Hi Maya, contractors keep asking us for a water mixing station that arrives ready piped, because building one on site takes them days. It hangs in the plant room of a hotel or hospital. It blends stored hot water with cold and with water coming back from the building's hot water loop, and holds a temperature set on its front. I want the mix within 2 K of the setting with hot and cold up to 60 K apart. People can be scalded, so if the mains fails it must shut off the hot by itself within three seconds.

Hot and cold arrive from below and mixed water leaves at the top, all in 2 in type L copper (54.0 mm outside). The loop's return comes down from above and the surplus goes back to the heater below, in 1 in type L (28.6 mm). Hot is up to 80 C, working pressure 12 bar, site test 15 bar. Peak draw is 250 litres a minute, with no more than 0.7 bar lost. It's drinking water, so wetted metal must be lead-free, and no line may feed back into another. Fitters must be able to close each of the five pipes without tools, see from across the room that it's shut, and take out the mixer's working parts with the pipes left in place.

Keep it within 1,400 mm high, 850 mm wide with everything that moves at its widest, and 260 mm off the wall. Two people hang it on studs 406 mm apart, so 50 kg at most. Power is 120 or 240 V, and it will get splashed (IP44). It has to report to the building's control system and switch the loop pump and an alarm. We expect 800 a year, and I'd like the works cost under $2,500.

**Design reasoning**

**What the brief turns into**

The hard cases are a power cut with the hot side open, 15 bar on every wetted wall, and a drive that must move against water pressure. I size the drive at 13.8 bar, 15% over the working pressure.

**Blending and failing safe**

1. **One sliding shuttle does the mixing.** Hot enters one end of a sleeve and cold the other, through ring gaps against two seats. Both leave through windows into a middle chamber. One gap opens as the other closes, so one motor sets the ratio. Two separate control valves would need two drives kept in step. A plain plug on a 47 mm seat would feel π/4 × 47² × 1.2 = 2,080 N at 12 bar. The open sleeve has water at both ends, so with hot and cold at equal pressure the water pushes mainly on its 12 mm stem: 113 mm² × 1.38 = 156 N.

2. **The stroke is 10 mm.** The fully open hot gap is π × 47 × 9.7 = 1,430 mm². The four 20 mm windows on each side give 1,257 mm².

3. **The hot seat is rubber and the cold seat is metal.** Hot must shut tight, so the shuttle's rim sinks 0.3 mm into a 2 mm EPDM ring bonded to the end cover. The bonnet's brass face is the cold seat, which saves a part but may weep.

4. **A bought 900 N linear stepper drives it.** I estimate 250 N to move the shuttle and 190 N more to sink the rim, 440 N in all. If the cold supply fails, hot water pushes on the ring between the 47 mm seat and the 50 mm bore instead of on the stem: π/4 × (50² − 47²) × 1.38 = 315 N. That makes 440 − 156 + 315 = 599 N. A 600 N drive would have no margin left, and a stall there could scald someone, so I ask for at least 1.5 × 599 = 899 N. The fine, self-locking screw moves 4 mm/s, which is 2.5 s for the whole stroke, and holds the setting without power.

5. **Stored charge closes the hot side.** A return spring can't push the drive back through its self-locking screw, so it would need a clutch as well. Three seconds at 13 W in the windings take 39 J. The move itself takes up to 599 N × 10 mm = 6 J, or 24 J through a screw that I put at 25% efficient. That makes 63 J, so a capacitor bank on the board should hold about 80 J.

**Five pipes on one wall**

6. **Hot and cold stand 178 mm apart, with the outlet between them.** A shut hot lever reaches 154 mm toward the cold valve. Its tip stops about 14 mm short of that valve's lever nut.

7. **The return stands 373 mm beyond the cold pipe.** The drive and shuttle come out sideways as one unit. They need up to 170 mm of travel, which leaves about 12 mm to the return pipe.

8. **The controller hangs in front of the mixing valve.** To the left of the valve, its 226 mm width would make the station 908 mm wide. In front, the depth is 73 mm behind the pipe axis plus 160 mm before it, 233 mm in all.

9. **The frame is welded steel strut.** Its slots are 50.8 mm apart, and eight pitches make 406 mm, the stud spacing. The upright behind the mixing valve is only 20.6 mm deep. A 41.3 mm one would run 11.5 mm into the outlet's union nut. A 4 mm steel strap, welded to this upright, is bolted under the mixing valve. Without it, the valve and controller would stand loose on the inlet pipes once the three unions are undone, and could tip forwards onto the fitter. Its bolt comes out last, from below.

10. **Both pipe sizes lie on the same strut face.** The 1 in line therefore sits 12.7 mm further back. Two elbows in the crossover, tilted about 6.5 degrees, take up the difference.

**Shutting off and stopping backflow**

11. **Each pipe has a quarter-turn ball valve.** The lever lies along the pipe when open and across it when shut. A gate valve needs many turns, and its state is hard to read from a distance. The stem goes in from inside, and its collar keeps it there with the gland off.

12. **Five checks keep the lines apart.** There is one in each mixer inlet, and one each in the cold supply, the crossover and the heater return. The crossover feeds returning water into the cold leg above the supply's check.

**Metal, walls and cost**

13. **The mixing body is a sand casting with 5 mm duct walls.** Cut from solid, it would start as a 258 × 88 × 223 mm block, about 43 kg of brass. At this cost aim and 800 a year, a pattern and core boxes are the better spend.

14. **Pipes are stock copper.** The 2 in tube has a 1.8 mm wall: 1.5 × 52.2 / (2 × 1.8) = 22 MPa at test.

15. **The wetted brasses are lead-free silicon brass, C87850 cast and C69300 wrought.** CC754S and CW617N cast, forge and turn more easily, but hold up to 2.5% lead. US law allows 0.25%, averaged over the wetted surface, and the silicon brasses hold at most 0.1%. The ball valves' glands are leaded C360, as they sit dry behind the stems' O-rings.

**How the pieces are made**

- Strut: slotted and roll formed from coil, welded, powder coated. One thickness throughout.
- Tubes: sawn square from drawn copper.
- Clamp straps, levers, bracket: laser cut, bent and zinc plated.
- Mixer strap: laser cut, bent, welded to the frame and coated with it.
- Mixing body, valve bodies, sensor tee: sand cast round cores, then machined. They need draft, and stock on machined faces.
- Valve caps, bonnet, end cover, union nuts: forged, then turned.
- Balls, stems, glands, shuttle, tailpieces, nipples: turned from bar, with milling where needed.
- Seats and packing: turned PTFE. Cushions and hot seat: moulded EPDM. Gaskets: cut from EPDM strip.
- Lever grips: PVC, dipped onto the levers.
- Sleeve between bonnet and actuator: turned from aluminium tube, milled and anodised.
- Controller base and cover: injection moulded PC-ABS. Cable holes are drilled afterwards, so the base's mould needs no slides for them.
- Bought: actuator, display, power supply, sensors, probe, checks, copper fittings, O-rings, cable glands, fasteners.

**Putting it together**

1. Weld and coat the frame, then hook in the clamp straps.
2. Build and leak-test each ball valve. Its O-rings are FKM, because the finished valve is soldered into the pipework.
3. Solder the two inlet nipples into the mixing body. Solder the pipe runs in a jig away from the mixer, with union nuts slid on first and wet wraps on the valves.
4. Join actuator, stem, sleeve, bonnet and shuttle, and slide them into the body. Tighten the shuttle's nut through the open hot end, then fit the end cover.
5. Fit the check cartridges and gaskets and tighten the unions.
6. Put on the cushions, lay the pipework on the frame, bolt the mixing valve to its strap and close the clamps.
7. Fit sensors, probe, bracket, controller and cables. Pressure-test, then try the power-loss move.

**Against the brief**

- Mix within 2 K: missed as drawn. I estimate that the probe reads 1 to 5 K off the true mean with inlets 60 K apart, because blending is incomplete there. A mixing insert must go into the outlet, with the probe moved up past it. The outlet must grow for them, within the 1,400 − 1,267 = 133 mm of height left. The blend then has to be tested, and the insert's loss counted in the 0.7 bar.
- Hot shut within three seconds of a power cut: missed as drawn. The drive needs 10 / 4 = 2.5 s, but the capacitor bank and the circuit that notices the cut still have to be designed, and the move then tested.
- Pipe connections: met, 54.0 and 28.6 mm in the places asked for.
- 80 C: to be tested. The check cartridges are rated to 90 C, but the sensors' limit is still to be confirmed.
- 12 bar working, 15 bar test: to be tested, on every station. The tube's 22 MPa compares with about 41 MPa allowed for annealed copper when cold, and the check cartridges are rated at 16 bar.
- 250 l/min at 0.7 bar: to be tested. I estimate 0.3 bar for the mixing valve alone. The losses in the ball valves, supply check and pipework must still be added.
- Lead-free: met, with at most 0.1% lead in the wetted brasses.
- No backfeed: met by the five checks.
- Closing five pipes by hand, visibly: met in layout, by levers that reach 154 and 105 mm across the shut pipes. The hand force at 12 bar is still to be measured.
- Mixer's working parts out with pipes in place: not assured as drawn. There are 12 mm to the return pipe, but only about 1 mm between the motor and the upright that it passes, less than a welded frame and cushioned pipes can vary. That upright must become a 20.6 mm one too, with its pipe clamp packed out. The inlet check cartridges need the three unions undone, then the strap's bolt, and the whole valve lifted out forwards.
- Size: met as drawn, at 1,267 mm high, 759 mm wide with the return levers shut, and 233 mm deep.
- 50 kg: estimated at 43 kg, to be weighed.
- Studs at 406 mm: not assured as drawn. The slots match the spacing, but the pipes cover some of them, and few places let both rails reach the same two studs. The slots in both rails must be lined up and moved clear of the pipes.
- 120 or 240 V: met, the supply takes 100 to 240 V.
- IP44: open. The motor's connector hangs outside the box, and neither it nor the actuator is specified as splash-proof. Both must be bought to IP44 or shielded, and the station then tested.
- Building link, pump and alarm: missed as drawn. The board has places for them and the box has cable entries, but the circuits still have to be designed, and then tested.
- $2,500: not costed. The cast body, stock tube and bought fittings serve it.

Weak spots:

- The outlet probe must come out before its union nut can run off.
- Some sensor leads bend tighter than three cable diameters. They need wider loops, or a cable made for such bends.

The model doesn't have the mixing insert yet, with its larger outlet and the probe moved up, nor the board's circuits and capacitor bank. It also lacks the shallower second upright, the moved rail slots, the splash protection for the motor and its connector, and the changes to the sensor leads.

design.py (build123d, millimetres) builds the pieces and their assembly, and ends with product, the parts list, where each made piece names the folder of its shop programs. Part 1 of 3:

FILE: design.py
"""Digital water mixing station: a motor-driven shuttle valve and its controller, pre-piped on a strut frame."""
from math import atan2, copysign, cos, degrees, hypot, radians, sin, sqrt, tan
from types import SimpleNamespace as Sizes

from build123d import *


# ---- Layout: x = 0 and y = 0 on the mixed outlet, z = 0 at the inlet ends
HEIGHT, INLET_X, RETURN_X, RETURN_END_Z = 1267, 89, 462, 10
MIXER_Z, INLET_VALVE_Z, OUTLET_VALVE_Z, RETURN_IN_Z, RETURN_OUT_Z = 797, 197, 1055, 524, 166
COLD_TEE_Z, RETURN_TEE_Z, SENSOR_TEE_Z, STEP_X, COLD_CHECK_Z = 491, 379, 451, 278, 293
BOTTOM_RAIL_Z, TOP_RAIL_Z, UPRIGHT_X = 101, 1159, 344
BOTTOM_RAIL_X, TOP_RAIL_X = (-192, 518), (-110, 533)

# ---- Strut channel, 1 5/8 in and 13/16 in
STRUT, SHALLOW_STRUT, STRUT_T, LIP_DEPTH = 41.3, 20.6, 2.5, 7.5
SLOT, SLOT_PITCH = (28.6, 14.3), 50.8
UPRIGHT_LENGTH = TOP_RAIL_Z - BOTTOM_RAIL_Z - STRUT
STRUTS = {  # length, depth, first slot
    "Bottom rail": (BOTTOM_RAIL_X[1] - BOTTOM_RAIL_X[0], STRUT, 25),
    "Top rail": (TOP_RAIL_X[1] - TOP_RAIL_X[0], STRUT, 30),
    "Upright": (UPRIGHT_LENGTH, STRUT, 32),
    "Shallow upright": (UPRIGHT_LENGTH, SHALLOW_STRUT, 10)}

# ---- The two pipe sizes (ASTM B88 type L tube, ASME B16.22 cups) and their ball valves.
# Along the pipe, sizes count from the ball's centre
LARGE = Sizes(tube=54, wall=1.8, cup=34, cup_od=60, half=69, port=47, ball=74, ball_length=55.5, seat_od=58, seat_front=24.5, seat_back=32,
              mouth=28, band=85, band_end=13, belly=83, belly_end=12, neck=69, neck_start=27,
              thread=78, spigot=10, spigot_bore=67, flange=6, flats=61, flats_end=46,
              boss=28, boss_top=62.5, lug=8, collar=19, shoulder=40, ledge=47.5, packing_top=51.5, gland_thread=22, gland_flats=24,
              stem=15, tang=9, slot_floor=31, cord=2, nut=12, nut_pitch=1.75, nut_flats=18, nut_height=(10.8, 3.6), drive=9,
              lever_at=68, lever_t=4, lever_w=23, hub=25.5, tab_at=17, tab_end=19, tab_drop=14, jog_at=22, jog=45, rise=15, tag_hole=6, grip_at=41, reach=154,
              bolt=30)
SMALL = Sizes(tube=28.6, wall=1.3, cup=23, cup_od=34, half=43, port=23, ball=36, ball_length=26.5, seat_od=30, seat_front=11.2, seat_back=17,
              mouth=16, band=46, band_end=7, belly=43.5, belly_end=7, neck=37, neck_start=16,
              thread=39, spigot=8, spigot_bore=33.5, flange=4, flats=35, flats_end=25,
              boss=22, boss_top=32, lug=6, collar=12.5, shoulder=19.6, ledge=23.6, packing_top=26, gland_thread=16, gland_flats=17,
              stem=10, tang=5, slot_floor=14, cord=1.5, nut=8, nut_pitch=1.25, nut_flats=13, nut_height=(6.8, 2.4), drive=6,
              lever_at=37, lever_t=3, lever_w=19, hub=19.5, tab_at=13, tab_end=15, tab_drop=11, jog_at=18, jog=60, rise=18, tag_hole=4, grip_at=32, reach=105,
              bolt=25)
SOLDER_PLAY, PLAY, LASER_PLAY, RELIEF = 0.1, 0.06, 0.3, 2.5
VALVE_PITCH, RELIEF_DEPTH, BODY_CORD, BODY_GROOVE, COLLAR_ROOM, LEAD_IN = 1.5, 1.1, 2, 3, 0.5, 0.8
GLAND_PITCH, GLAND_RELIEF, GLAND_NOSE, GLAND_TRAVEL, GLAND_HEAD, PACKING_NIP = 1, (1.5, 0.75), 1.5, 1, 3, 0.02
TAB_ROOT, GRIP_WALL, TIP_R, DRAFT = 4, 1.5, 7, 1.5
TAB_STEPS = ((0.7, 0), (-2.5, 0.8))  # height over the boss, and room from the lug: a tab is wide at its root, and bears just under it
SEAT_CORD, SEAT_GROOVE, SEAT_FLOAT = 1.5, 2, 0.15  # an O-ring behind each seat presses it on the ball, and holds it off the pocket's floor

# ---- Pipe clamps
CUSHION_WALL, CUSHION_FOOT, CUSHION_LENGTH, CUSHION_SLIT, SQUEEZE = 3, 5, 38, 11, 0.3
STRAP_W, STRAP_T, STRAP_NECK, HOOK, EAR_X, EAR, EAR_HOLE, EAR_R = 32, 2, 20.4, 6, 3, 17, 8.5, 10
STRUT_FACE = LARGE.tube / 2 + CUSHION_FOOT
RETURN_Y = (LARGE.tube - SMALL.tube) / 2  # both sizes of pipe lie on the one strut face

# ---- Bought fittings and check valves
COLD_TEE, RETURN_TEE = Sizes(run=52, branch=55), Sizes(run=42, branch=40)
ELBOW_END, STREET_END, STREET_SPIGOT, ELBOW_R, FITTING_WALL, NIPPLE_GAP = 42, 47, 45, 19, 1.4, 16
NPT_2, NPT_PITCH, NPT_IN = 60.3, 2.209, 14  # 2 in NPT
ADAPTER_SPIGOT, ADAPTER_NUT, ADAPTER_THREAD = 36, 15, 24
LARGE_CHECK = Sizes(length=119, seat=30, port=46, disc=54, lift=14, chamber=82)
SMALL_CHECK = Sizes(length=96, seat=31, port=22, disc=27, lift=8, chamber=42)
CARTRIDGE = Sizes(length=40, seat=10, port=36, disc=40, lift=12, chamber=52, cord=2, seal=7)
SENSOR_TEE_HALF, SENSOR_TEE_BOSS, SENSOR_BOSS_D = 28, 22, 18
G18, G18_PITCH = 9.73, 0.907  # G1/8 sensor ports

# ---- Mixing valve, from the shuttle's axis
BORE, BARREL, GALLERY, LAND, GALLERY_END, CAST_STOCK = 50, 78, 68, (24, 42), 84, 2
BODY_END, FLANGE, FLANGE_T, FLANGE_R, COVER_BOLT = 104, 80, 13, 8, 32
RAMP, BORE_LEAD_IN, PAD_THREAD = 3.5, 2, 14
LEG = ((-20, 63, 48), (-52, 79, 68), (-81, INLET_X, 80))  # z, x of the centre, diameter
LEG_WALL, LEG_WAIST_Z, INLET_FACE, OUTLET_FACE, NECK, NECK_Z = 5, -114, -122, 101, 74, (25, 50)
PAD_X, PAD_D, PAD_FACE, OUTLET_SENSOR_Z, OUTLET_SENSOR_FACE = sum(LAND) / 2, 22, 48, 66, 41
MIXER_STRAP = Sizes(face=56, front=-16, drop=37, slot=(16, 9))  # bolted under the body, this far below the shuttle's axis
SEAT_X, STROKE, SHUTTLE_BORE, WEB, WINDOW, WINDOW_X = 66, 10, 41, 8, 20, 14.5
SHUTTLE_HALF = SEAT_X - STROKE / 2
CORD, COVER_T, COVER_SINK, COVER_SEAL_X, COVER_POCKET = 3, 11, 6, 96, (34, 30)
JACK_HOLES = [(0, -35), (0, 35)]  # M5, for screws that draw bonnet and end cover out of the bore
SEAT_WASHER, SEAT_WASHER_T, SEAT_SQUEEZE, BUTTON = (48.9, 35), 2, 0.3, (40, 2)  # the hot seat's rubber, bonded to the end cover's face, and the head that keys it
STEM, STEM_CORD, STEM_SEALS_X, STEM_END, STEM_STUD, STEM_FLATS = 12, 2, (98, 104), 124, (20, 12), (116, 123, 10)
UNION, UNION_PITCH, UNION_THREAD, UNION_RELIEF, NIPPLE_BORE, RECESS = 76, 2, 16, (4, 1.5), 56, (62, 2)
SPIGOT, SPIGOT_LENGTH = 66, 37  # as deep as a 2 1/2 in solder cup of ASME B16.18
GASKET, GASKET_GAP, TAIL_FLANGE, TAIL_OD, TAIL_BORE, SPOT_FACE = 2.5, 2, (72, 5), 59, 44, 28.5
INLET_TAIL, OUTLET_TAIL = Sizes(length=90, port=47), Sizes(length=69, port=23)
UNION_FLATS, UNION_NUT, UNION_LIP, SENSOR_ANGLE = 87, 28, 6, 30
MOTOR_X, MOTOR, MOTOR_LENGTH, MOTOR_FLANGE, MOTOR_BOLT = 183, 60, 76, 5, 23.57  # a 60 mm (NEMA 24) frame with the NEMA 23 bolt pattern
SLEEVE, SLEEVE_NECK, SLEEVE_WINDOW = 60, (55, 123), (36, 112)  # diameters; where the neck ends, and the window's centre
SLEEVE_BORE, SLEEVE_SPIGOT, SLEEVE_RECESS, PILOT, PILOT_PLAY = 44, 50, 2, (38.1, 1.6), 0.05
MOTOR_STROKE, REAR_SHAFT, ROD, ROD_FLATS = 19, (8, 15), 14, (125, 132, 12)

# ---- Controller, from the middle of its back: x right, y up
BOX_W, BOX_H, BASE_DEPTH, BOX_DEPTH, BOX_WALL, BOX_BACK, BOX_Z = 226, 219, 52, 73, 3, 87, 728.5
TOP_R, BOTTOM_R, CHIN_R, BOX_DRAFT, PRY_LUG_X = 18, 5, 18, 1, 72
RIM_STEP, RIM_HEIGHT, RIM_LIP, LID_CORD, LID_GROOVE, TONGUE = 2, 6.5, 1.2, 2.5, 4, (1.2, 2.3)  # the cover's tongue squeezes a sponge cord in the base's rim by a third
BOX_SCREWS, SCREW_SINK = [(x, y) for x in (-98, 98) for y in (-76.5, 76.5)], 4
COVER_HOLE, SINK_D = 4, 7.8  # room for the M3 screws and their washers when base and cover shrink unequally
GLASS, GLASS_T, GLASS_R, PANEL, SCREEN_Y, BEZEL = (131, 87), 1.5, 4, (121, 76), 26.5, 3.5
GLANDS_X, BLANK_X, ENTRY_Z, PG11, PG11_PITCH = (-88.5, -57.5, -20, 17.5, 55), 90, 26, 18.6, 1.411
SOCKETS = [(y, z) for z in (36, 15) for y in (52.5, 29.5)]
BOARD, BOARD_T, BOARD_AT, BOARD_Z = (126, 156), 1.6, (25, 20), 12
BOARD_HOLES = [(-57, -72), (-20, -72), (57, -72), (-57, 72), (57, 72), (16, 8)]
HEADERS = {"supply": (-55, 62), "motor": (54, 36), "encoder": (54, 16), "probe": (54, -2), "sensors": (54, -22), "display": (40, 62),
           "bus": (-46, -68), "pump": (-4, -68), "alarm": (20, -68)}
SUPPLY, SUPPLY_AT, SUPPLY_HOLES, SUPPLY_Z = (39.5, 91, 28.5), (-64, 20), 41, 10  # beside the board, clear of the glands
BRACKET_T, BRACKET_LEG_X, BRACKET_END, BRACKET_Z = 4, 65, 104, (-122, 25)
BASE_SCREWS, WASHER, NYLON_WASHER = [(x, y) for x in (-96, 96) for y in (-20, 64)], 0.8, 0.5  # outside the board and the supply
EARTH_AT, EARTH_HOLE, EARTH_RING = (-88, -40), 16, (19, 1.5)
GLAND_LENGTH, GLAND_THREAD, FIELD_CABLE = 27, 9, 7

# ---- Places that follow
ELBOW_TILT = degrees(atan2(RETURN_Y, COLD_TEE_Z - RETURN_TEE_Z))
INLET_UNION_Z, OUTLET_UNION_Z = MIXER_Z + INLET_FACE - UNION_THREAD, MIXER_Z + OUTLET_FACE
INLET_CUP_Z = INLET_UNION_Z - GASKET_GAP - INLET_TAIL.length + LARGE.cup
OUTLET_CUP_Z = OUTLET_UNION_Z + GASKET_GAP + OUTLET_TAIL.length - LARGE.cup
LARGE_STOP, SMALL_STOP = LARGE.half - LARGE.cup, SMALL.half - SMALL.cup  # from a ball's centre to the tube's end
TEE_CUP_Z, CROSSOVER_X = COLD_TEE_Z + COLD_TEE.run - LARGE.cup, STEP_X + ELBOW_END - SMALL.cup
TUBES = {  # size, length
    "Inlet stub": (LARGE, INLET_VALVE_Z - LARGE_STOP),
    "Hot riser": (LARGE, INLET_CUP_Z - INLET_VALVE_Z - LARGE_STOP),
    "Cold nipple": (LARGE, INLET_CUP_Z - TEE_CUP_Z),
    "Outlet nipple": (LARGE, OUTLET_VALVE_Z - LARGE_STOP - OUTLET_CUP_Z),
    "Outlet stub": (LARGE, HEIGHT - OUTLET_VALVE_Z - LARGE_STOP),
    "Return riser": (SMALL, HEIGHT - RETURN_IN_Z - SMALL_STOP),
    "Return stub": (SMALL, RETURN_OUT_Z - SMALL_STOP - RETURN_END_Z),
    "Close nipple": (SMALL, RETURN_IN_Z - SMALL_STOP - SENSOR_TEE_Z - SENSOR_TEE_HALF + SMALL.cup),
    "Short nipple": (SMALL, NIPPLE_GAP + 2 * SMALL.cup),
    "Step nipple": (SMALL, hypot(RETURN_Y, COLD_TEE_Z - RETURN_TEE_Z) - ELBOW_END - STREET_END + 2 * SMALL.cup),
    "Crossover tube": (SMALL, RETURN_X - RETURN_TEE.branch + SMALL.cup - CROSSOVER_X)}
UP = (Align.CENTER, Align.CENTER, Align.MIN)
CUT = Mode.SUBTRACT


# ---- Features that many pieces share
def turned(*outline, axis=Axis.Z, at=(0, 0, 0), mode=Mode.ADD):
    """Revolves an outline of (radius, place along the axis) into the part being built."""
    plane = Plane(at, x_dir=(1, 0, 0), z_dir=(0, -1, 0)) if axis == Axis.Z else Plane(at, x_dir=(0, 0, 1), z_dir=(0, 1, 0))
    with BuildSketch(plane) as section:
        Polygon(*outline, align=None)
    revolve(section.sketch, Axis(at, axis.direction), mode=mode)


def disc(d, start, end, plane=Plane.XY, mode=Mode.ADD, taper=0):
    """A round boss or hole between two heights over a plane."""
    with BuildSketch(plane.offset(start)) as section:
        Circle(d / 2)
    extrude(section.sketch, end - start, taper=taper, mode=mode)


def flats(across, sides, start, end, taper=0, mode=Mode.ADD):
    """A hexagon or octagon for a spanner, with one flat to the front."""
    with BuildSketch(Plane.XY.offset(start)) as section:
        RegularPolygon(across / 2, sides, major_radius=False, rotation=22.5 if sides == 8 else 0)
    extrude(section.sketch, end - start, taper=taper, mode=mode)


def seal_groove(bore, cord, z):
    """An O-ring groove in a shaft: 20% squeeze, three quarters full."""
    root, half = bore / 2 - 0.8 * cord, round(0.67 * cord, 1)
    turned((root, z - half), (bore / 2, z - half), (bore / 2, z + half), (root, z + half), mode=CUT)


def spanner_flats(d, start, end, across):
    """Two flats on a shaft along z."""
    with Locations(*[(0, side * (across + d) / 2, start) for side in (-1, 1)]):
        Box(d + 1, d, end - start, align=UP, mode=CUT)


def lead_in(bore, depth, mouth):
    """A 30 degree chamfer that closes an O-ring as it enters a bore; the mouth's plane looks out of the bore."""
    disc(bore, -depth, 0, mouth, CUT, -30)


def strip(points, radius, t, plane, start, end, mode=Mode.ADD):
    """Sheet of thickness t, bent along a centre line with an inside radius."""
    with BuildSketch(plane.offset(start)) as section:
        with BuildLine():
            FilletPolyline(*points, radius=radius + t / 2)
            offset(amount=t / 2, side=Side.BOTH, kind=Kind.INTERSECTION)
        make_face()
        for tip, before in ((points[0], points[1]), (points[-1], points[-2])):  # square ends
            with Locations(Location(tip, (Vector(tip) - Vector(before)).get_signed_angle(Vector(1, 0)))):
                Rectangle(t, 1.2 * t, align=(Align.MIN, Align.CENTER), mode=CUT)
    extrude(section.sketch, end - start, dir=plane.z_dir, mode=mode)


def at_point(x, y, z, along=(0, 0, 1)):
    return Plane((x, y, z), z_dir=along)


def minor(d, pitch):
    """The bore that an inside thread is cut in."""
    return round(d - 1.08 * pitch, 1)


# ---- Frame, tubes and clamps
def make_strut(length, depth, first_slot):
    side, lip = (STRUT - STRUT_T) / 2, 3 * STRUT_T
    with BuildPart() as strut:
        with BuildSketch(Plane.YZ):
            with Locations((0, depth / 2)):
                RectangleRounded(STRUT, depth, 2 * STRUT_T)
                RectangleRounded(STRUT - 2 * STRUT_T, depth - 2 * STRUT_T, STRUT_T, mode=CUT)
            with Locations((0, depth)):
                Rectangle(STRUT - 4 * STRUT_T, 4 * STRUT_T, mode=CUT)
            with Locations((side - lip / 2, depth - 2 * STRUT_T), (lip / 2 - side, depth - 2 * STRUT_T)):
                Circle(2 * STRUT_T, arc_size=180, align=None)
                Circle(STRUT_T, mode=CUT)
            with Locations((side - lip, depth - LIP_DEPTH), (lip - side, depth - LIP_DEPTH)):
                Rectangle(STRUT_T, LIP_DEPTH - 2 * STRUT_T, align=(Align.CENTER, Align.MIN))
        extrude(amount=length)
        with BuildSketch():
            with Locations(*[(x, 0) for x in slots(length, first_slot)]):
                SlotOverall(*SLOT)
        extrude(amount=STRUT_T, mode=CUT)
    return strut.part


def slots(length, first):
    return [first + i * SLOT_PITCH for i in range(int((length - first) / SLOT_PITCH) + 1)]


def make_tube(d, wall, length):
    with BuildPart() as tube:
        with BuildSketch():
            Circle(d / 2)
            Circle(d / 2 - wall, mode=CUT)
        extrude(amount=length)
    return tube.part


def strap_sizes(v):
    """Radius of the strap's middle, where its ear starts, and the strut's face, all from the pipe's axis."""
    r = v.tube / 2 + CUSHION_WALL - SQUEEZE + STRAP_T / 2
    return r, sqrt((r + 1.5 * STRAP_T) ** 2 - (EAR_X + 1.5 * STRAP_T) ** 2), v.tube / 2 + CUSHION_FOOT


def make_strap(v):
    r, ear, face = strap_sizes(v)
    foot, knee = face + LIP_DEPTH + HOOK, Vector(-EAR_X - 1.5 * STRAP_T, -ear).normalized()
    with BuildPart() as strap:
        with BuildSketch():
            with BuildLine():
                for side in (-STRAP_T / 2, STRAP_T / 2):
                    Line((-r - side, foot), (-r - side, 0))
                    TangentArc((-r - side, 0), knee * (r + side), tangent=(0, -1))
                    TangentArc((-EAR_X - side, -ear), knee * (r + side), tangent=(0, 1))
                    Line((-EAR_X - side, -ear), (-EAR_X - side, -ear - EAR))
                for x, y in ((-r, foot), (-EAR_X, -ear - EAR)):
                    Line((x - STRAP_T / 2, y), (x + STRAP_T / 2, y))
            make_face()
        extrude(amount=STRAP_W / 2, both=True)
        fillet(strap.edges().filter_by(Axis.X).group_by(Axis.Y)[0], EAR_R)
        with Locations(*[(-r, face + LIP_DEPTH, z) for z in (-STRAP_W / 2, STRAP_W / 2)]):  # notches for the strut's lips
            Box(2 * STRAP_T, LIP_DEPTH + 1, STRAP_W - STRAP_NECK, align=(Align.CENTER, Align.MAX, Align.CENTER), mode=CUT)
        disc(6.6, -r, 0, at_point(0, -ear - EAR_HOLE, 0, (1, 0, 0)), CUT)
    return strap.part


def make_mixer_strap():
    """Welded to the upright behind the mixing valve, it holds the valve when the unions are undone."""
    s, t = MIXER_STRAP, BRACKET_T
    level, back = -s.face - t / 2, STRUT_FACE + STRUT - SHALLOW_STRUT - t / 2
    with BuildPart() as strap:
        strip([(back, level - s.drop), (back, level), (s.front, level)], t, t, Plane.YZ, -STRAP_W / 2, STRAP_W / 2)
        with BuildSketch(Plane.XY.offset(level - t)):
            SlotOverall(*s.slot, rotation=90)
        extrude(amount=2 * t, mode=CUT)
    return strap.part


def make_cushion(v):
    r = v.tube / 2 + CUSHION_WALL
    with BuildPart() as cushion:
        with BuildSketch():
            Circle(r)
            Rectangle(2 * r, v.tube / 2 + CUSHION_FOOT, align=(Align.CENTER, Align.MIN))
            Circle(v.tube / 2 - SQUEEZE, mode=CUT)
            Rectangle(CUSHION_SLIT, r, align=(Align.CENTER, Align.MAX), mode=CUT)
        extrude(amount=CUSHION_LENGTH / 2, both=True)
    return cushion.part


# ---- Ball valves: the port along z, the stem toward -y
def valve_casting(v, stock=0):
    """The outside of the body, with its stem boss and stop lug."""
    shoulder = v.half - v.cup
    with BuildPart() as casting:
        turned((0, -v.mouth - 2.5 * stock), (v.band / 2, -v.mouth - stock), (v.band / 2, -v.band_end - 1), (v.belly / 2, -v.band_end),
               (v.belly / 2, v.belly_end), (v.neck / 2, v.neck_start), (v.neck / 2, shoulder - 1), (v.cup_od / 2, shoulder + 1),
               (v.cup_od / 2, v.half + stock), (0, v.half + 2 * stock))
        fillet(casting.edges().filter_by(GeomType.CIRCLE).filter_by_position(Axis.Z, 0, shoulder + 1), 2.5)
        with BuildSketch(Plane.XZ.offset(v.boss_top)) as boss:
            Circle(v.boss / 2)
            with Locations((v.lug / 2, 0.8 - v.tab_at - v.lever_t)):
                Rectangle(v.lug - 0.3, v.tab_at, align=(Align.CENTER, Align.MIN))
        extrude(amount=v.port / 2 - v.boss_top, taper=-DRAFT)
        if stock:
            extrude(boss.sketch, stock, taper=DRAFT)
    return casting.part


def cup_bore(v):
    """From the seat's pocket, through the port, to the mouth of the solder cup."""
    r, stop = (v.tube + SOLDER_PLAY) / 2, v.half - v.cup
    return [(v.seat_od / 2, v.seat_front + 0.5), (v.seat_od / 2, v.seat_back), (v.port / 2, v.seat_back), (v.port / 2, stop), (r, stop), (r, v.half), (0, v.half)]

def make_valve_body(v):
    cavity, thread_end = minor(v.thread, VALVE_PITCH) / 2, v.spigot + 1 - v.mouth
    seal_bore, thread_start = v.thread / 2 - RELIEF_DEPTH + 0.8 * BODY_CORD, BODY_GROOVE - v.mouth  # closes on the O-ring in the cap's thread relief
    with BuildPart() as body:
        add(valve_casting(v))
        turned((0, -v.mouth), (seal_bore + 0.5, -v.mouth), (seal_bore, LEAD_IN - v.mouth), (seal_bore, thread_start), (v.thread / 2, thread_start),
               (v.thread / 2, thread_end), (cavity, thread_end), (cavity, v.belly_end - 2), *cup_bore(v), mode=CUT)
        disc(v.collar + COLLAR_ROOM, 0, v.shoulder, Plane.XZ, CUT)  # the stem's collar bears on this shoulder from inside
        for d, floor in ((v.stem, 0), (v.gland_thread - GLAND_PITCH, v.ledge), (v.gland_thread, v.packing_top)):
            disc(d, floor, v.boss_top, Plane.XZ, CUT)
        lead_in(v.stem, LEAD_IN, at_point(0, -v.shoulder, 0, (0, 1, 0)))
    return body.part


def cap_forging(v, stock=0):
    """The cap's spanner flats and cup, which stay as forged, with z pointing away from the ball."""
    with BuildPart() as forging:
        flats(v.flats + 0.5, 8, v.mouth + v.flange, v.flats_end, DRAFT)
        disc(v.cup_od + 0.5, v.flats_end, v.half + stock, taper=DRAFT)
    return forging.part


def make_valve_cap(v):
    nose, r, root = v.mouth - v.spigot, v.thread / 2, v.thread / 2 - RELIEF_DEPTH
    with BuildPart() as cap:
        add(cap_forging(v))
        disc(v.band, v.mouth, v.mouth + v.flange)
        turned((0, nose), (root, nose), (r, nose + RELIEF_DEPTH), (r, v.mouth - BODY_GROOVE), (root, v.mouth - BODY_GROOVE), (root, v.mouth), (0, v.mouth))
        turned((0, nose), (v.spigot_bore / 2, nose), *cup_bore(v), mode=CUT)
    return cap.part


def make_ball(v):
    with BuildPart() as ball:
        Sphere(v.ball / 2)
        Box(v.ball + 1, v.ball + 1, v.ball_length, mode=Mode.INTERSECT)
        Hole(v.port / 2)
        with Locations((0, -v.slot_floor, 0)):  # the slot lies across the port, so that the shut ball can float
            Box(v.ball, v.ball, v.tang, align=(Align.CENTER, Align.MAX, Align.CENTER), mode=CUT)
    return ball.part


def make_seat(v):
    r, step, back = (v.seat_od - PLAY) / 2, v.seat_back - 0.8 * SEAT_CORD, v.seat_back - SEAT_FLOAT
    with BuildPart() as seat:
        turned((v.port / 2, v.seat_front), (r, v.seat_front), (r, step), (r - SEAT_GROOVE, step), (r - SEAT_GROOVE, back), (v.port / 2, back))
        Sphere(v.ball / 2, mode=CUT)
    return seat.part

def stem_sizes(v):
    """The stem's foot, the top of its tang, its seal and its top."""
    return v.slot_floor + 0.4, v.ball / 2 + 0.2, (v.shoulder + LEAD_IN + v.ledge) / 2, v.lever_at + v.lever_t + sum(v.nut_height) + 0.5


def make_valve_stem(v):
    """Blow-out proof: short enough to go in through the body's mouth, with its collar under the body's shoulder."""
    foot, tang_top, seal, top = stem_sizes(v)
    r, collar = v.stem / 2 - PLAY, v.collar / 2
    with BuildPart() as stem:
        turned((0, foot), (collar - 1.2, foot), (collar, foot + 1.2), (collar, v.shoulder), (r, v.shoulder), (r, v.lever_at),
               (v.nut / 2, v.lever_at), (v.nut / 2, top - 1), (v.nut / 2 - 1, top), (0, top))
        seal_groove(v.stem, v.cord, seal)
        spanner_flats(v.collar, foot, tang_top, v.tang - 0.1)
        spanner_flats(v.nut, v.lever_at, top, v.drive - 0.1)
    return stem.part


def make_packing(v):
    """Backs up the O-ring."""
    # The gland presses it on the body's ledge and spreads it, by up to GLAND_TRAVEL; it is drawn only snug
    d = v.gland_thread - GLAND_PITCH - PLAY
    return make_tube(d, (d - v.stem) / 2, v.packing_top - v.ledge + PACKING_NIP)


def make_gland(v):
    nose, r, head = (v.gland_thread - GLAND_PITCH - 0.3) / 2, v.gland_thread / 2, v.boss_top + GLAND_TRAVEL
    start, end, root = v.packing_top + GLAND_NOSE, head - GLAND_RELIEF[0], r - GLAND_RELIEF[1]
    with BuildPart() as gland:
        turned((0, v.packing_top), (nose, v.packing_top), (nose, start), (r, start + r - nose), (r, end), (root, end), (root, head), (0, head))
        flats(v.gland_flats, 6, head, head + GLAND_HEAD)
        disc(v.stem, 0, head + GLAND_HEAD, mode=CUT)
    return gland.part


def lever_line(v):
    """The middle of the lever's sheet, as (along the lever, up the stem), from the tail tab to the tip."""
    low, tail, run = v.lever_at + v.lever_t / 2, -v.tab_at - v.lever_t / 2, v.rise / tan(radians(v.jog))
    return [(tail, v.lever_at - v.tab_drop), (tail, low), (v.jog_at, low), (v.jog_at + run, low + v.rise), (v.reach - GRIP_WALL, low + v.rise)]


def make_lever(v):
    """Along x, with z up the stem. The tail tab meets the lug when open, the side tab when shut."""
    line, t, half = lever_line(v), v.lever_t, v.lever_w / 2
    tail, low = line[1]
    with BuildPart() as lever:
        strip([(0, low), *line[2:]], t, t, Plane.XZ, -half, half)
        fillet(lever.edges().filter_by(Axis.Z).group_by(Axis.X)[-1], TIP_R)
        disc(v.hub, v.lever_at, v.lever_at + t)
        strip([*line[:2], (0, low)], t, t, Plane.XZ, -half, TAB_ROOT)
        strip([*line[:2], (0, low)], t, t, Plane.YZ, 0, v.tab_end)
        for height, room in TAB_STEPS:
            with Locations(Pos(tail, room, v.boss_top + height), Pos(v.lug + room, tail, v.boss_top + height) * Rot(0, 0, -90)):
                Box(t + 1, v.lug + 1, v.tab_drop, align=(Align.CENTER, Align.MAX, Align.MAX), mode=CUT)
        with BuildSketch(Plane.XY.offset(v.lever_at)):
            Circle((v.nut + LASER_PLAY) / 2)
            Rectangle(v.drive - 0.1 + LASER_PLAY, 2 * v.nut, mode=Mode.INTERSECT)
        extrude(amount=t, mode=CUT)
        slope = at_point((line[2][0] + line[3][0]) / 2, 0, low + v.rise / 2, (-sin(radians(v.jog)), 0, cos(radians(v.jog))))
        disc(v.tag_hole, -t, t, slope, CUT)
    return lever.part


def make_grip(v):
    with BuildPart() as grip:
        with Locations((v.grip_at, 0, lever_line(v)[-1][1])):
            Box(v.reach - v.grip_at, v.lever_w + 2 * GRIP_WALL, v.lever_t + 2 * GRIP_WALL, align=(Align.MIN, Align.CENTER, Align.CENTER))
        fillet(grip.edges().filter_by(Axis.Z).group_by(Axis.X)[-1], TIP_R + GRIP_WALL)
        fillet([e for e in grip.edges().filter_by(Plane.XY) if e.center().X > v.grip_at + 1], GRIP_WALL + 0.5)
        add(make_lever(v), mode=CUT)
    return grip.part


def tee_casting(stock=0):
    half, r = SENSOR_TEE_HALF + stock, SMALL.cup_od / 2
    with BuildPart() as casting:
        turned((0, -half - stock), (r, -half), (r, half), (0, half + stock))
        disc(SENSOR_BOSS_D, SENSOR_TEE_BOSS, 0, Plane.XZ, taper=-2 * DRAFT)
        fillet(casting.edges(Select.NEW), 2)
        if stock:
            disc(SENSOR_BOSS_D, SENSOR_TEE_BOSS, SENSOR_TEE_BOSS + stock, Plane.XZ, taper=2 * DRAFT)
    return casting.part


def make_sensor_tee():
    with BuildPart() as tee:
        add(tee_casting())
        Hole(SMALL.tube / 2 - SMALL.wall)
        for end in (-1, 1):
            disc(SMALL.tube + SOLDER_PLAY, end * (SENSOR_TEE_HALF - SMALL.cup), end * SENSOR_TEE_HALF, mode=CUT)
        disc(G18, 0, SENSOR_TEE_BOSS, Plane.XZ, CUT)
    return tee.part


# ---- Mixing valve
def leg(wall):
    with BuildPart() as duct:
        for z, x, d in LEG:
            with BuildSketch(Plane.XY.offset(z)):
                with Locations((x, 0)):
                    Circle(d / 2 - wall)
        loft(ruled=True)
    return duct.part


def body_casting():
    """The outside as cast, parted on y = 0, with stock on the faces that are machined."""
    (z, _, d), low, high = LEG[-1], INLET_FACE - CAST_STOCK, OUTLET_FACE + CAST_STOCK
    thread, boss = OUTLET_FACE - UNION_THREAD, UNION / 2 + CAST_STOCK
    with BuildPart() as casting:
        with BuildSketch(Plane.XZ):
            with Locations((BODY_END + (CAST_STOCK - FLANGE_T + 1) / 2, 0)):
                Rectangle(FLANGE_T + CAST_STOCK + 1, FLANGE + 1)
        extrude(amount=FLANGE / 2, both=True, taper=DRAFT)
        fillet([e for e in casting.edges().filter_by(Axis.X) if abs(e.center().Y) > 1], FLANGE_R - 1)
        disc(BARREL, 0, BODY_END - FLANGE_T / 2, Plane.YZ)
        add(leg(0))
        turned((0, z), (d / 2, z), (d / 2, LEG_WAIST_Z + 2), (NECK / 2, LEG_WAIST_Z - 2), (NECK / 2, low), (0, low - 2), at=(INLET_X, 0, 0))
        disc(PAD_D, PAD_FACE + CAST_STOCK, GALLERY / 2 - 6, at_point(PAD_X, 0, 0, (0, -1, 0)), taper=-2 * DRAFT)
        mirror(about=Plane.YZ)
        turned((0, NECK_Z[0]), (LAND[0] + LEG_WALL, NECK_Z[0]), (NECK / 2, NECK_Z[1]), (NECK / 2, thread - UNION_RELIEF[0]), (boss, thread), (boss, high), (0, high + 2))
        disc(SENSOR_BOSS_D, OUTLET_SENSOR_FACE + CAST_STOCK, NECK / 2 - 6, at_point(0, 0, OUTLET_SENSOR_Z, (0, -1, 0)), taper=-2 * DRAFT)
        under = -MIXER_STRAP.face - CAST_STOCK
        turned((0, under - 1), (PAD_D / 2, under), (PAD_D / 2, 6 - GALLERY / 2), (0, 6 - GALLERY / 2))
    return casting.part


def body_core(reach=10):
    """The water space as cast: hot, mixed and cold galleries, and the ways to them. It reaches out past each face."""
    bore, gallery, port, (z, _, d) = BORE / 2 - CAST_STOCK, GALLERY / 2, SPIGOT / 2 - CAST_STOCK, LEG[-1]
    end, low, high = BODY_END + reach, INLET_FACE - reach, OUTLET_FACE + reach
    ramp = BORE / 2 + CAST_STOCK  # each land begins with a 30 degree ramp, so that the shuttle's seals go in uncut
    with BuildPart() as core:
        turned((0, 0), (gallery, 0), (gallery, LAND[0] - RAMP - 1), (ramp, LAND[0] - RAMP), (bore, LAND[0] + RAMP),
               (bore, LAND[1] - RAMP), (ramp, LAND[1] + RAMP), (gallery, LAND[1] + RAMP + 1),
               (gallery, GALLERY_END - 2), (ramp, GALLERY_END - 1), (bore, GALLERY_END - 1 + 2 * RAMP), (bore, end), (0, end + 2), axis=Axis.X)
        add(leg(LEG_WALL))
        turned((0, z), (d / 2 - LEG_WALL, z), (port, z - 5), (port, low), (0, low - 2), at=(INLET_X, 0, 0))
        mirror(about=Plane.YZ)
        turned((0, NECK_Z[0] - 3), (LAND[0] - 4, NECK_Z[0] - 3), (port, NECK_Z[1] + 2), (port, OUTLET_FACE - UNION_THREAD - 5),
               (NIPPLE_BORE / 2, OUTLET_FACE - 5), (NIPPLE_BORE / 2, high), (0, high + 2))
    return core.part


def corners(offset):
    return [(a, b) for a in (-offset, offset) for b in (-offset, offset)]


def make_mixing_body():
    with BuildPart() as body:
        add(body_casting())
        add(body_core(), mode=CUT)
        disc(BORE, -BODY_END, BODY_END, Plane.YZ, CUT)
        for side in (-1, 1):
            with Locations((side * (BODY_END + 5), 0, 0)):
                Box(10, 2 * FLANGE, FLANGE + 2, mode=CUT)
            lead_in(BORE, BORE_LEAD_IN, at_point(side * BODY_END, 0, 0, (side, 0, 0)))
            for y, z in corners(COVER_BOLT):
                disc(6, 0, FLANGE_T + 2, at_point(side * BODY_END, y, z, (-side, 0, 0)), CUT)
            pad = at_point(side * PAD_X, -PAD_FACE, 0, (0, 1, 0))
            disc(2 * PAD_D, 0, -5, pad, CUT)
            disc(8, 0, PAD_THREAD, pad, CUT)
            disc(6.8, 0, PAD_THREAD + 2.5, pad, CUT)
            inlet = at_point(side * INLET_X, 0, INLET_FACE)
            disc(FLANGE, 0, -5, inlet, CUT)
            disc(SPIGOT, 0, SPIGOT_LENGTH + 2, inlet, CUT)
        r, thread, (relief, depth) = UNION / 2, OUTLET_FACE - UNION_THREAD, UNION_RELIEF  # the outlet's union thread
        turned((0, OUTLET_FACE), (r - depth, OUTLET_FACE), (r, OUTLET_FACE - depth), (r, thread), (r - depth, thread), (r - depth, thread - relief),
               (r + 5, thread - relief), (r + 5, OUTLET_FACE + 5), (0, OUTLET_FACE + 5), mode=CUT)
        sensor = at_point(0, -OUTLET_SENSOR_FACE, OUTLET_SENSOR_Z, (0, 1, 0))
        disc(2 * SENSOR_BOSS_D, 0, -5, sensor, CUT)
        disc(G18, 0, 15, sensor, CUT)
        under = at_point(0, 0, -MIXER_STRAP.face)  # for the strap's bolt
        for d, floor in ((2 * PAD_D, -5), (8, PAD_THREAD), (6.8, PAD_THREAD + 2.5)):
            disc(d, 0, floor, under, CUT)
    return body.part


def cover_plate(stock=0):
    """The flange of the bonnet and of the end cover, with z counted from the body's middle."""
    with BuildPart() as plate:
        with BuildSketch(Plane.XY.offset(BODY_END - stock)):
            RectangleRounded(FLANGE + stock / 10, FLANGE + stock / 10, FLANGE_R)
        extrude(amount=COVER_T + 2 * stock, taper=2 * DRAFT)
    return plate.part


def seat_cover(face):
    """A plug whose face is the shuttle's seat, on a flange with four sunk screws and two jacking holes."""
    r = (BORE - PLAY) / 2
    with BuildPart() as cover:
        add(cover_plate())
        turned((0, face), (r - 0.5, face), (r, face + 1.5), (r, BODY_END), (0, BODY_END))
        seal_groove(BORE, CORD, COVER_SEAL_X)
        with Locations(*[(x, y, BODY_END + COVER_T) for x, y in corners(COVER_BOLT)]):
            CounterBoreHole(3.3, 5.5, COVER_SINK)
        with Locations(*JACK_HOLES):
            Hole(2.5, 2 * BODY_END)
    return cover.part


def make_end_cover():
    front, root, (head, height) = SEAT_X - SEAT_SQUEEZE, SEAT_WASHER[1] / 2, BUTTON
    with BuildPart() as cover:
        add(seat_cover(front + SEAT_WASHER_T))
        turned((0, front - height), (head / 2 - 1, front - height), (head / 2, front - height + 1), (head / 2, front), (root, front),
               (root, front + SEAT_WASHER_T), (0, front + SEAT_WASHER_T))
        disc(COVER_POCKET[0], BODY_END + COVER_T, BODY_END + COVER_T - COVER_POCKET[1], mode=CUT, taper=5)
    return cover.part


def make_seat_washer():
    return make_tube(SEAT_WASHER[0], (SEAT_WASHER[0] - SEAT_WASHER[1]) / 2, SEAT_WASHER_T)


def make_bonnet():
    top = BODY_END + COVER_T - SLEEVE_RECESS
    with BuildPart() as bonnet:
        add(seat_cover(SEAT_X))
        disc(SLEEVE_SPIGOT, top, top + SLEEVE_RECESS, mode=CUT)
        Hole(STEM / 2)
        turned((0, top - 1.5), (STEM / 2, top - 1.5), (STEM / 2 + 0.6, top), (0, top), mode=CUT)
        with Locations(*corners(MOTOR_BOLT)):
            Hole(2.5, 2 * BODY_END)
    return bonnet.part


def make_sleeve():
    """Clamped between bonnet and actuator, and centred in both. A spanner reaches the stem's flats through its window."""
    foot, spigot, (neck, neck_end) = BODY_END + COVER_T, (SLEEVE_SPIGOT - PILOT_PLAY) / 2, SLEEVE_NECK
    tip, register = foot - SLEEVE_RECESS + 0.2, (PILOT[0] + PILOT_PLAY) / 2
    with BuildPart() as sleeve:
        turned((SLEEVE_BORE / 2, tip), (spigot, tip), (spigot, foot), (neck / 2, foot), (neck / 2, neck_end), (SLEEVE / 2, neck_end + 4), (SLEEVE / 2, MOTOR_X),
               (register, MOTOR_X), (register, MOTOR_X - 4), (SLEEVE_BORE / 2, MOTOR_X - 4))
        disc(SLEEVE_WINDOW[0], -SLEEVE, SLEEVE, at_point(0, 0, SLEEVE_WINDOW[1], (1, 0, 0)), CUT)
    return sleeve.part


def make_shuttle():
    r, bore = (BORE - 2 * PLAY) / 2, SHUTTLE_BORE / 2
    with BuildPart() as shuttle:
        turned((4.25, 0), (r, 0), (r, SHUTTLE_HALF - 1), (r - 0.4, SHUTTLE_HALF), (bore + 3, SHUTTLE_HALF), (bore, SHUTTLE_HALF - 4), (bore, WEB / 2), (4.25, WEB / 2))
        seal_groove(BORE, CORD, PAD_X)
        for along in ((1, 0, 0), (0, 1, 0)):
            disc(WINDOW, -BORE, BORE, at_point(0, 0, WINDOW_X, along), CUT)
        mirror(about=Plane.XY)
    return shuttle.part


def make_shuttle_stem():
    r, low, high = (STEM - PLAY) / 2, WEB / 2 - STEM_STUD[0], STEM_END + STEM_STUD[1]
    with BuildPart() as stem:
        turned((0, low), (3, low), (4, low + 1), (4, WEB / 2), (r - 0.5, WEB / 2), (r, WEB / 2 + 1.5), (r, STEM_END),
               (3.1, STEM_END), (3.1, STEM_END + RELIEF), (4, STEM_END + RELIEF), (4, high - 1), (3, high), (0, high))
        for z in STEM_SEALS_X:
            seal_groove(STEM, STEM_CORD, z)
        spanner_flats(STEM, *STEM_FLATS)
    return stem.part


def make_union_nipple():
    # Holds an inlet's check. It is soldered into the body, which is too large to swing about its inlets for threads of its own
    r, spigot, end = UNION / 2, (SPIGOT - SOLDER_PLAY) / 2, UNION_THREAD + SPIGOT_LENGTH
    with BuildPart() as nipple:
        turned((RECESS[0] / 2, 0), (r - 1.5, 0), (r, 1.5), (r, UNION_THREAD), (spigot, UNION_THREAD), (spigot, end),
               (NIPPLE_BORE / 2, end), (NIPPLE_BORE / 2, RECESS[1] + 1.5), (NIPPLE_BORE / 2 + 0.8, RECESS[1]), (RECESS[0] / 2, RECESS[1]))
    return nipple.part


def make_gasket():
    return make_tube(TAIL_FLANGE[0], (TAIL_FLANGE[0] - TAIL_BORE) / 2, GASKET)


def make_tailpiece(tail):
    (flange, t), cup, stop = TAIL_FLANGE, (LARGE.tube + SOLDER_PLAY) / 2, tail.length - LARGE.cup
    with BuildPart() as tailpiece:
        turned((TAIL_BORE / 2, 0), (flange / 2, 0), (flange / 2, t), (TAIL_OD / 2, t), (TAIL_OD / 2, tail.length), (cup, tail.length), (cup, stop), (TAIL_BORE / 2, stop))
        port = at_point(0, 0, tail.port, (0, -1, 0))
        disc(16, SPOT_FACE, TAIL_OD, port, CUT)
        disc(G18, 0, SPOT_FACE, port, CUT)
    return tailpiece.part


def nut_forging(stock=0):
    r, half = UNION_FLATS / 2, UNION_NUT / 2
    with BuildPart() as forging:
        for end in (-stock, UNION_NUT + stock):
            flats(UNION_FLATS, 8, half, end, DRAFT)
        turned((0, -stock), (r - 1 - 2 * stock, -stock), (r + 5, 3), (r + 5, UNION_NUT - 3), (r - 1 - 2 * stock, UNION_NUT + stock), (0, UNION_NUT + stock), mode=Mode.INTERSECT)
    return forging.part


def make_union_nut():
    with BuildPart() as nut:
        add(nut_forging())
        disc(UNION, 0, UNION_THREAD + 1, mode=CUT)
        disc(minor(UNION, UNION_PITCH), 0, UNION_NUT - UNION_LIP, mode=CUT)
        Hole(TAIL_OD / 2 + 0.5)
    return nut.part


# ---- Controller
def bracket_line():
    back, front = -PAD_FACE - BRACKET_T / 2, BRACKET_T / 2 - BOX_BACK
    return [(-BRACKET_END, front), (-BRACKET_LEG_X, front), (-BRACKET_LEG_X, back), (BRACKET_LEG_X, back), (BRACKET_LEG_X, front), (BRACKET_END, front)]


def make_bracket():
    # Behind the controller
    with BuildPart() as bracket:
        strip(bracket_line(), BRACKET_T, BRACKET_T, Plane.XY, *BRACKET_Z)
        ends = bracket.edges().filter_by(Axis.Y).group_by(Axis.X)
        fillet(ends[0] + ends[-1], 5)
        for x, z, d in [(x, z, 4) for x, z in BRACKET_SCREWS] + [(-PAD_X, 0, 9), (PAD_X, 0, 9)]:
            disc(d, 0, BOX_BACK, at_point(x, 0, z, (0, -1, 0)), CUT)
    return bracket.part


def box_block(inset, end, draft=BOX_DRAFT, radius=0):
    """The enclosure's outline at the seam, set in, drafted from there to a height, and rounded at that end."""
    with BuildPart() as block:
        with BuildSketch(Plane.XY.offset(BASE_DEPTH)) as outline:
            Rectangle(BOX_W - 2 * inset, BOX_H - 2 * inset)
            fillet(outline.vertices().group_by(Axis.Y)[-1], TOP_R - inset)
            fillet(outline.vertices().group_by(Axis.Y)[0], max(BOTTOM_R - inset, radius + 1.3))
        extrude(amount=end - BASE_DEPTH, taper=draft)
        if radius:
            fillet(block.edges().filter_by_position(Axis.Z, end - 0.01, end + 0.01), radius)
    return block.part


def box_ring(outer, inner, depth):
    """A drafted ring under the seam, between two insets."""
    return box_block(outer, BASE_DEPTH - depth) - box_block(inner, BASE_DEPTH - depth, -BOX_DRAFT)


def wall_point(side, along, z):
    """A place on the outside of the base's bottom or right wall, looking out square to its draft."""
    out, lean = RIM_STEP + (BASE_DEPTH - z) * tan(radians(BOX_DRAFT)), -tan(radians(BOX_DRAFT))
    if side == "bottom":
        return Plane((along, out - BOX_H / 2, z), x_dir=(1, 0, 0), z_dir=(0, -1, lean))
    return Plane((BOX_W / 2 - out, along, z), x_dir=(0, 1, 0), z_dir=(1, 0, lean))


ENTRIES = [wall_point("bottom", x, ENTRY_Z) for x in (*GLANDS_X, BLANK_X)]

PORTS = [wall_point("right", y, z) for y, z in SOCKETS]
ENTRY_HOLE, PORT_HOLE = 19, 12.2
BOARD_SCREWS = [(x + BOARD_AT[0], y + BOARD_AT[1]) for x, y in BOARD_HOLES]
SUPPLY_SCREWS = [(SUPPLY_AT[0], SUPPLY_AT[1] + y) for y in (-SUPPLY_HOLES, SUPPLY_HOLES)]
BRACKET_SCREWS = [(x, y + BOX_Z - MIXER_Z) for x, y in (*BASE_SCREWS, EARTH_AT)]


def base_moulding():
    with BuildPart() as base:
        add(box_block(RIM_STEP, 0, radius=BOX_WALL + 0.5))
        add(box_block(0, BASE_DEPTH - RIM_HEIGHT))
        add(box_block(RIM_STEP + BOX_WALL, BOX_WALL, radius=1), mode=CUT)
        add(box_ring(RIM_LIP, RIM_LIP + LID_CORD, LID_GROOVE), mode=CUT)
        for x, y in BOX_SCREWS:  # towers, tied to the wall and cored from the back, with a boss for an insert
            with BuildSketch(Plane.XY.offset(1)):
                with Locations((x + copysign(7, x), y)):
                    Rectangle(8, 2.4)
            extrude(amount=BASE_DEPTH - 14, taper=BOX_DRAFT / 2)
            turned((0, 0), (7, 0), (6, BASE_DEPTH - 13), (4.2, BASE_DEPTH - 11), (4, BASE_DEPTH), (0, BASE_DEPTH), at=(x, y, 0))
            disc(9, 0, BASE_DEPTH - 14, at_point(x, y, 0), CUT, 1.5)
            disc(4, BASE_DEPTH, BASE_DEPTH - 11, at_point(x, y, 0), CUT, BOX_DRAFT / 2)
        for places, top in ((BOARD_SCREWS, BOARD_Z), (SUPPLY_SCREWS, SUPPLY_Z)):
            for x, y in places:
                disc(6.2, top, BOX_WALL, at_point(x, y, 0), taper=-BOX_DRAFT)
                disc(2.4, top, BOX_WALL - 0.5, at_point(x, y, 0), CUT, 0.6)
        with Locations(*BASE_SCREWS):
            Hole(2.5, BOX_WALL)
        with Locations(EARTH_AT):  # the earth tag is clamped on the bracket itself, inside an O-ring
            Hole(EARTH_HOLE / 2, BOX_WALL)
        inner, outer, depth = EARTH_RING[0] / 2 - 0.1, EARTH_RING[0] / 2 + EARTH_RING[1] + 0.5, 0.75 * EARTH_RING[1]
        turned((inner, 0), (outer, 0), (outer, depth), (inner, depth), at=(*EARTH_AT, 0), mode=CUT)
    return base.part

def make_base():
    with BuildPart() as base:
        add(base_moulding())
        for planes, d in ((ENTRIES, ENTRY_HOLE), (PORTS, PORT_HOLE)):
            for plane in planes:
                disc(d, 1, -BOX_WALL - 1, plane, CUT)
    return base.part


def cover_block(inset):
    """The cover's outside, or its hollow: flat in front, and curving back at the chin."""
    with BuildPart() as block:
        add(box_block(inset, BOX_DEPTH - inset, radius=3 - 0.7 * inset))
        with BuildSketch(Plane.YZ) as side:
            with Locations((inset - BOX_H / 2, BOX_DEPTH - inset)):
                Rectangle(2 * BOX_H, BOX_DEPTH, align=(Align.MIN, Align.MAX))
            fillet(side.vertices().group_by(Axis.X)[0].sort_by(Axis.Y)[-1], CHIN_R - inset)
        extrude(amount=BOX_W, both=True, mode=Mode.INTERSECT)
    return block.part


def make_cover():
    (w, h), ledge = GLASS, BOX_DEPTH - GLASS_T
    with BuildPart() as cover:
        add(cover_block(0))
        add(cover_block(BOX_WALL), mode=CUT)
        add(box_ring(BOX_WALL - TONGUE[0], BOX_WALL, TONGUE[1]))
        with BuildSketch(Plane.XY.offset(BASE_DEPTH)):
            with Locations((-PRY_LUG_X, -BOX_H / 2 - 1), (PRY_LUG_X, -BOX_H / 2 - 1)):
                Rectangle(15, 4)
        extrude(amount=2.5)
        screen = at_point(0, SCREEN_Y, 0)
        for grow, start, end, mode in ((BEZEL + 2, BOX_DEPTH - BOX_WALL, ledge - 2.5, Mode.ADD), (0.3, ledge, BOX_DEPTH, CUT), (-4, BASE_DEPTH, ledge, CUT)):
            with BuildSketch(screen.offset(start)):
                RectangleRounded(w + 2 * grow, h + 2 * grow, max(GLASS_R + grow, 1))
            extrude(amount=end - start, mode=mode)
        with BuildSketch(screen.offset(BOX_DEPTH)):  # the groove round the bezel
            RectangleRounded(w + 2 * BEZEL + 1.2, h + 2 * BEZEL + 1.2, GLASS_R + BEZEL + 0.6)
            offset(amount=-1.2, mode=CUT)
        extrude(amount=-0.8, mode=CUT)
        for x, y in BOX_SCREWS:
            seat = BOX_DEPTH - SCREW_SINK
            turned((0, BASE_DEPTH), (3.8, BASE_DEPTH), (4.1, seat - 3), (5.8, seat - 2), (6, BOX_DEPTH - 1), (0, BOX_DEPTH - 1), at=(x, y, 0))
            disc(SINK_D, BOX_DEPTH, seat, at_point(x, y, 0), CUT, BOX_DRAFT)
            disc(COVER_HOLE, seat, BASE_DEPTH, at_point(x, y, 0), CUT, -BOX_DRAFT / 2)
    return cover.part


def make_lid_seal():
    path = box_block(RIM_LIP + LID_CORD / 2, 0, 0).faces().sort_by(Axis.Z)[0].outer_wire()
    with BuildPart() as seal:
        with BuildSketch(Plane(path @ 0, z_dir=path % 0)):
            Circle(LID_CORD / 2)
        sweep(path=path)
    return seal.part


def make_board():
    with BuildPart() as board:
        with BuildSketch():
            Rectangle(*BOARD)
            with Locations(*BOARD_HOLES):
                Circle(1.6, mode=CUT)
        extrude(amount=BOARD_T)
    return board.part


# ---- Bought pipe fittings and check valves
def make_tee(run, tee):
    """The run along z, and a 1 in branch along x."""
    with BuildPart() as fitting:
        disc(run.tube + 2 * run.wall + SOLDER_PLAY, -tee.run, tee.run)
        disc(SMALL.tube + 2 * SMALL.wall - 0.6, 0, tee.branch, Plane.YZ)
        if run is LARGE:
            fillet(fitting.edges(Select.NEW), 4)
        disc(SMALL.tube + 2 * FITTING_WALL, tee.branch - SMALL.cup + 7, tee.branch, Plane.YZ)
        Hole(run.tube / 2 - run.wall)
        disc(SMALL.tube - 2 * SMALL.wall - 1, 0, tee.branch, Plane.YZ, CUT)
        disc(SMALL.tube + SOLDER_PLAY, tee.branch - SMALL.cup, tee.branch, Plane.YZ, CUT)
        for end in (-1, 1):
            disc(run.tube + SOLDER_PLAY, end * (tee.run - run.cup), end * tee.run, mode=CUT)
    return fitting.part


def make_elbow(street):
    """Legs along x and z from the corner; a street elbow has a plain end on x."""
    cup_od, bore = SMALL.tube + 2 * FITTING_WALL, SMALL.tube - 2 * SMALL.wall
    with BuildPart() as elbow:
        with BuildSketch(Plane.XY.offset(ELBOW_R)):
            Circle((SMALL.tube if street else cup_od) / 2)
            Circle(bore / 2, mode=CUT)
        revolve(axis=Axis((ELBOW_R, 0, ELBOW_R), (0, -1, 0)), revolution_arc=90)
        for plane, end, cup in ((Plane.XY, STREET_END if street else ELBOW_END, True), (Plane.YZ, STREET_SPIGOT if street else ELBOW_END, not street)):
            disc(cup_od if cup else SMALL.tube, ELBOW_R, end, plane)
            disc(bore, ELBOW_R, end, plane, CUT)
            if cup:
                disc(SMALL.tube + SOLDER_PLAY, end - SMALL.cup, end, plane, CUT)
    return elbow.part


def make_adapter():
    nut_end = ADAPTER_SPIGOT + ADAPTER_NUT
    with BuildPart() as adapter:
        flats(61, 8, ADAPTER_SPIGOT, nut_end)
        turned((0, ADAPTER_SPIGOT), (30, ADAPTER_SPIGOT), (34, ADAPTER_SPIGOT + 4), (34, nut_end - 4), (30, nut_end), (0, nut_end), mode=Mode.INTERSECT)
        disc(LARGE.tube, 0, ADAPTER_SPIGOT)
        disc(NPT_2, nut_end, nut_end + ADAPTER_THREAD)
        Hole(LARGE.tube / 2 - LARGE.wall)
    return adapter.part


def poppet_guide(c):
    """A vane across a check valve's chamber, which guides the poppet and ends its lift."""
    z = c.seat + 7 + c.lift
    with Locations((0, 0, z)):
        Box(c.chamber + 1, 3, 6, align=UP)
    disc(10, z, z + 6)
    disc(5, z, z + 6, mode=CUT)


def make_poppet(c):
    with BuildPart() as poppet:
        turned((0, c.seat), (c.disc / 2, c.seat), (c.disc / 2, c.seat + 3), (4, c.seat + 4), (4, c.seat + 7), (2.4, c.seat + 7), (2.4, c.seat + c.lift + 13), (0, c.seat + c.lift + 13))
    return poppet.part


def make_large_check():
    c, r = LARGE_CHECK, NPT_2 / 2
    with BuildPart() as check:
        flats(75, 8, 88, c.length, 2)
        turned((0, 21), (40, 21), (40, 40), (45.5, 42), (45.5, 85), (44, 89), (36, 96), (0, 96))
        turned((0, 21), (33, 21), (33, c.seat), (35, c.seat), (35, 43), (c.chamber / 2, 46), (c.chamber / 2, 83), (25, 98), (25, c.length - NPT_IN - 3),
               (r, c.length - NPT_IN - 3), (r, c.length), (0, c.length), mode=CUT)
        poppet_guide(c)
    return check.part


def make_large_check_inlet():
    c, r = LARGE_CHECK, NPT_2 / 2
    with BuildPart() as inlet:
        flats(74, 8, 0, 16)
        turned((0, 16), (39.5, 16), (39.5, 21), (33, 21), (33, c.seat), (0, c.seat))
        turned((0, 0), (r, 0), (r, NPT_IN + 3), (c.port / 2, NPT_IN + 7), (c.port / 2, c.seat), (0, c.seat), mode=CUT)
    return inlet.part


def make_small_check():
    c, cup, stop = SMALL_CHECK, (SMALL.tube + SOLDER_PLAY) / 2, SMALL_CHECK.length - SMALL.cup
    with BuildPart() as check:
        turned((0, 26), (24.5, 26), (24.5, 58), (22, 63), (16.5, 72), (16.5, c.length), (0, c.length))
        with Locations((0, 0, 66)):  # spanner pads
            Box(39, 9, 18, align=UP)
        turned((0, 26), (18, 26), (18, c.seat), (c.chamber / 2, c.seat), (c.chamber / 2, 57), (12.5, 70), (12.5, stop), (cup, stop), (cup, c.length), (0, c.length), mode=CUT)
        poppet_guide(c)
    return check.part


def make_small_check_inlet():
    c = SMALL_CHECK
    with BuildPart() as inlet:
        flats(43, 8, 17, 26)
        turned((0, 0), (16.5, 0), (17, 1), (17, 7), (16.5, 7.5), (17, 8), (17, 17), (18, 17), (18, c.seat), (0, c.seat))
        Hole(c.port / 2)
        disc(SMALL.tube + SOLDER_PLAY, 0, SMALL.cup, mode=CUT)
    return inlet.part
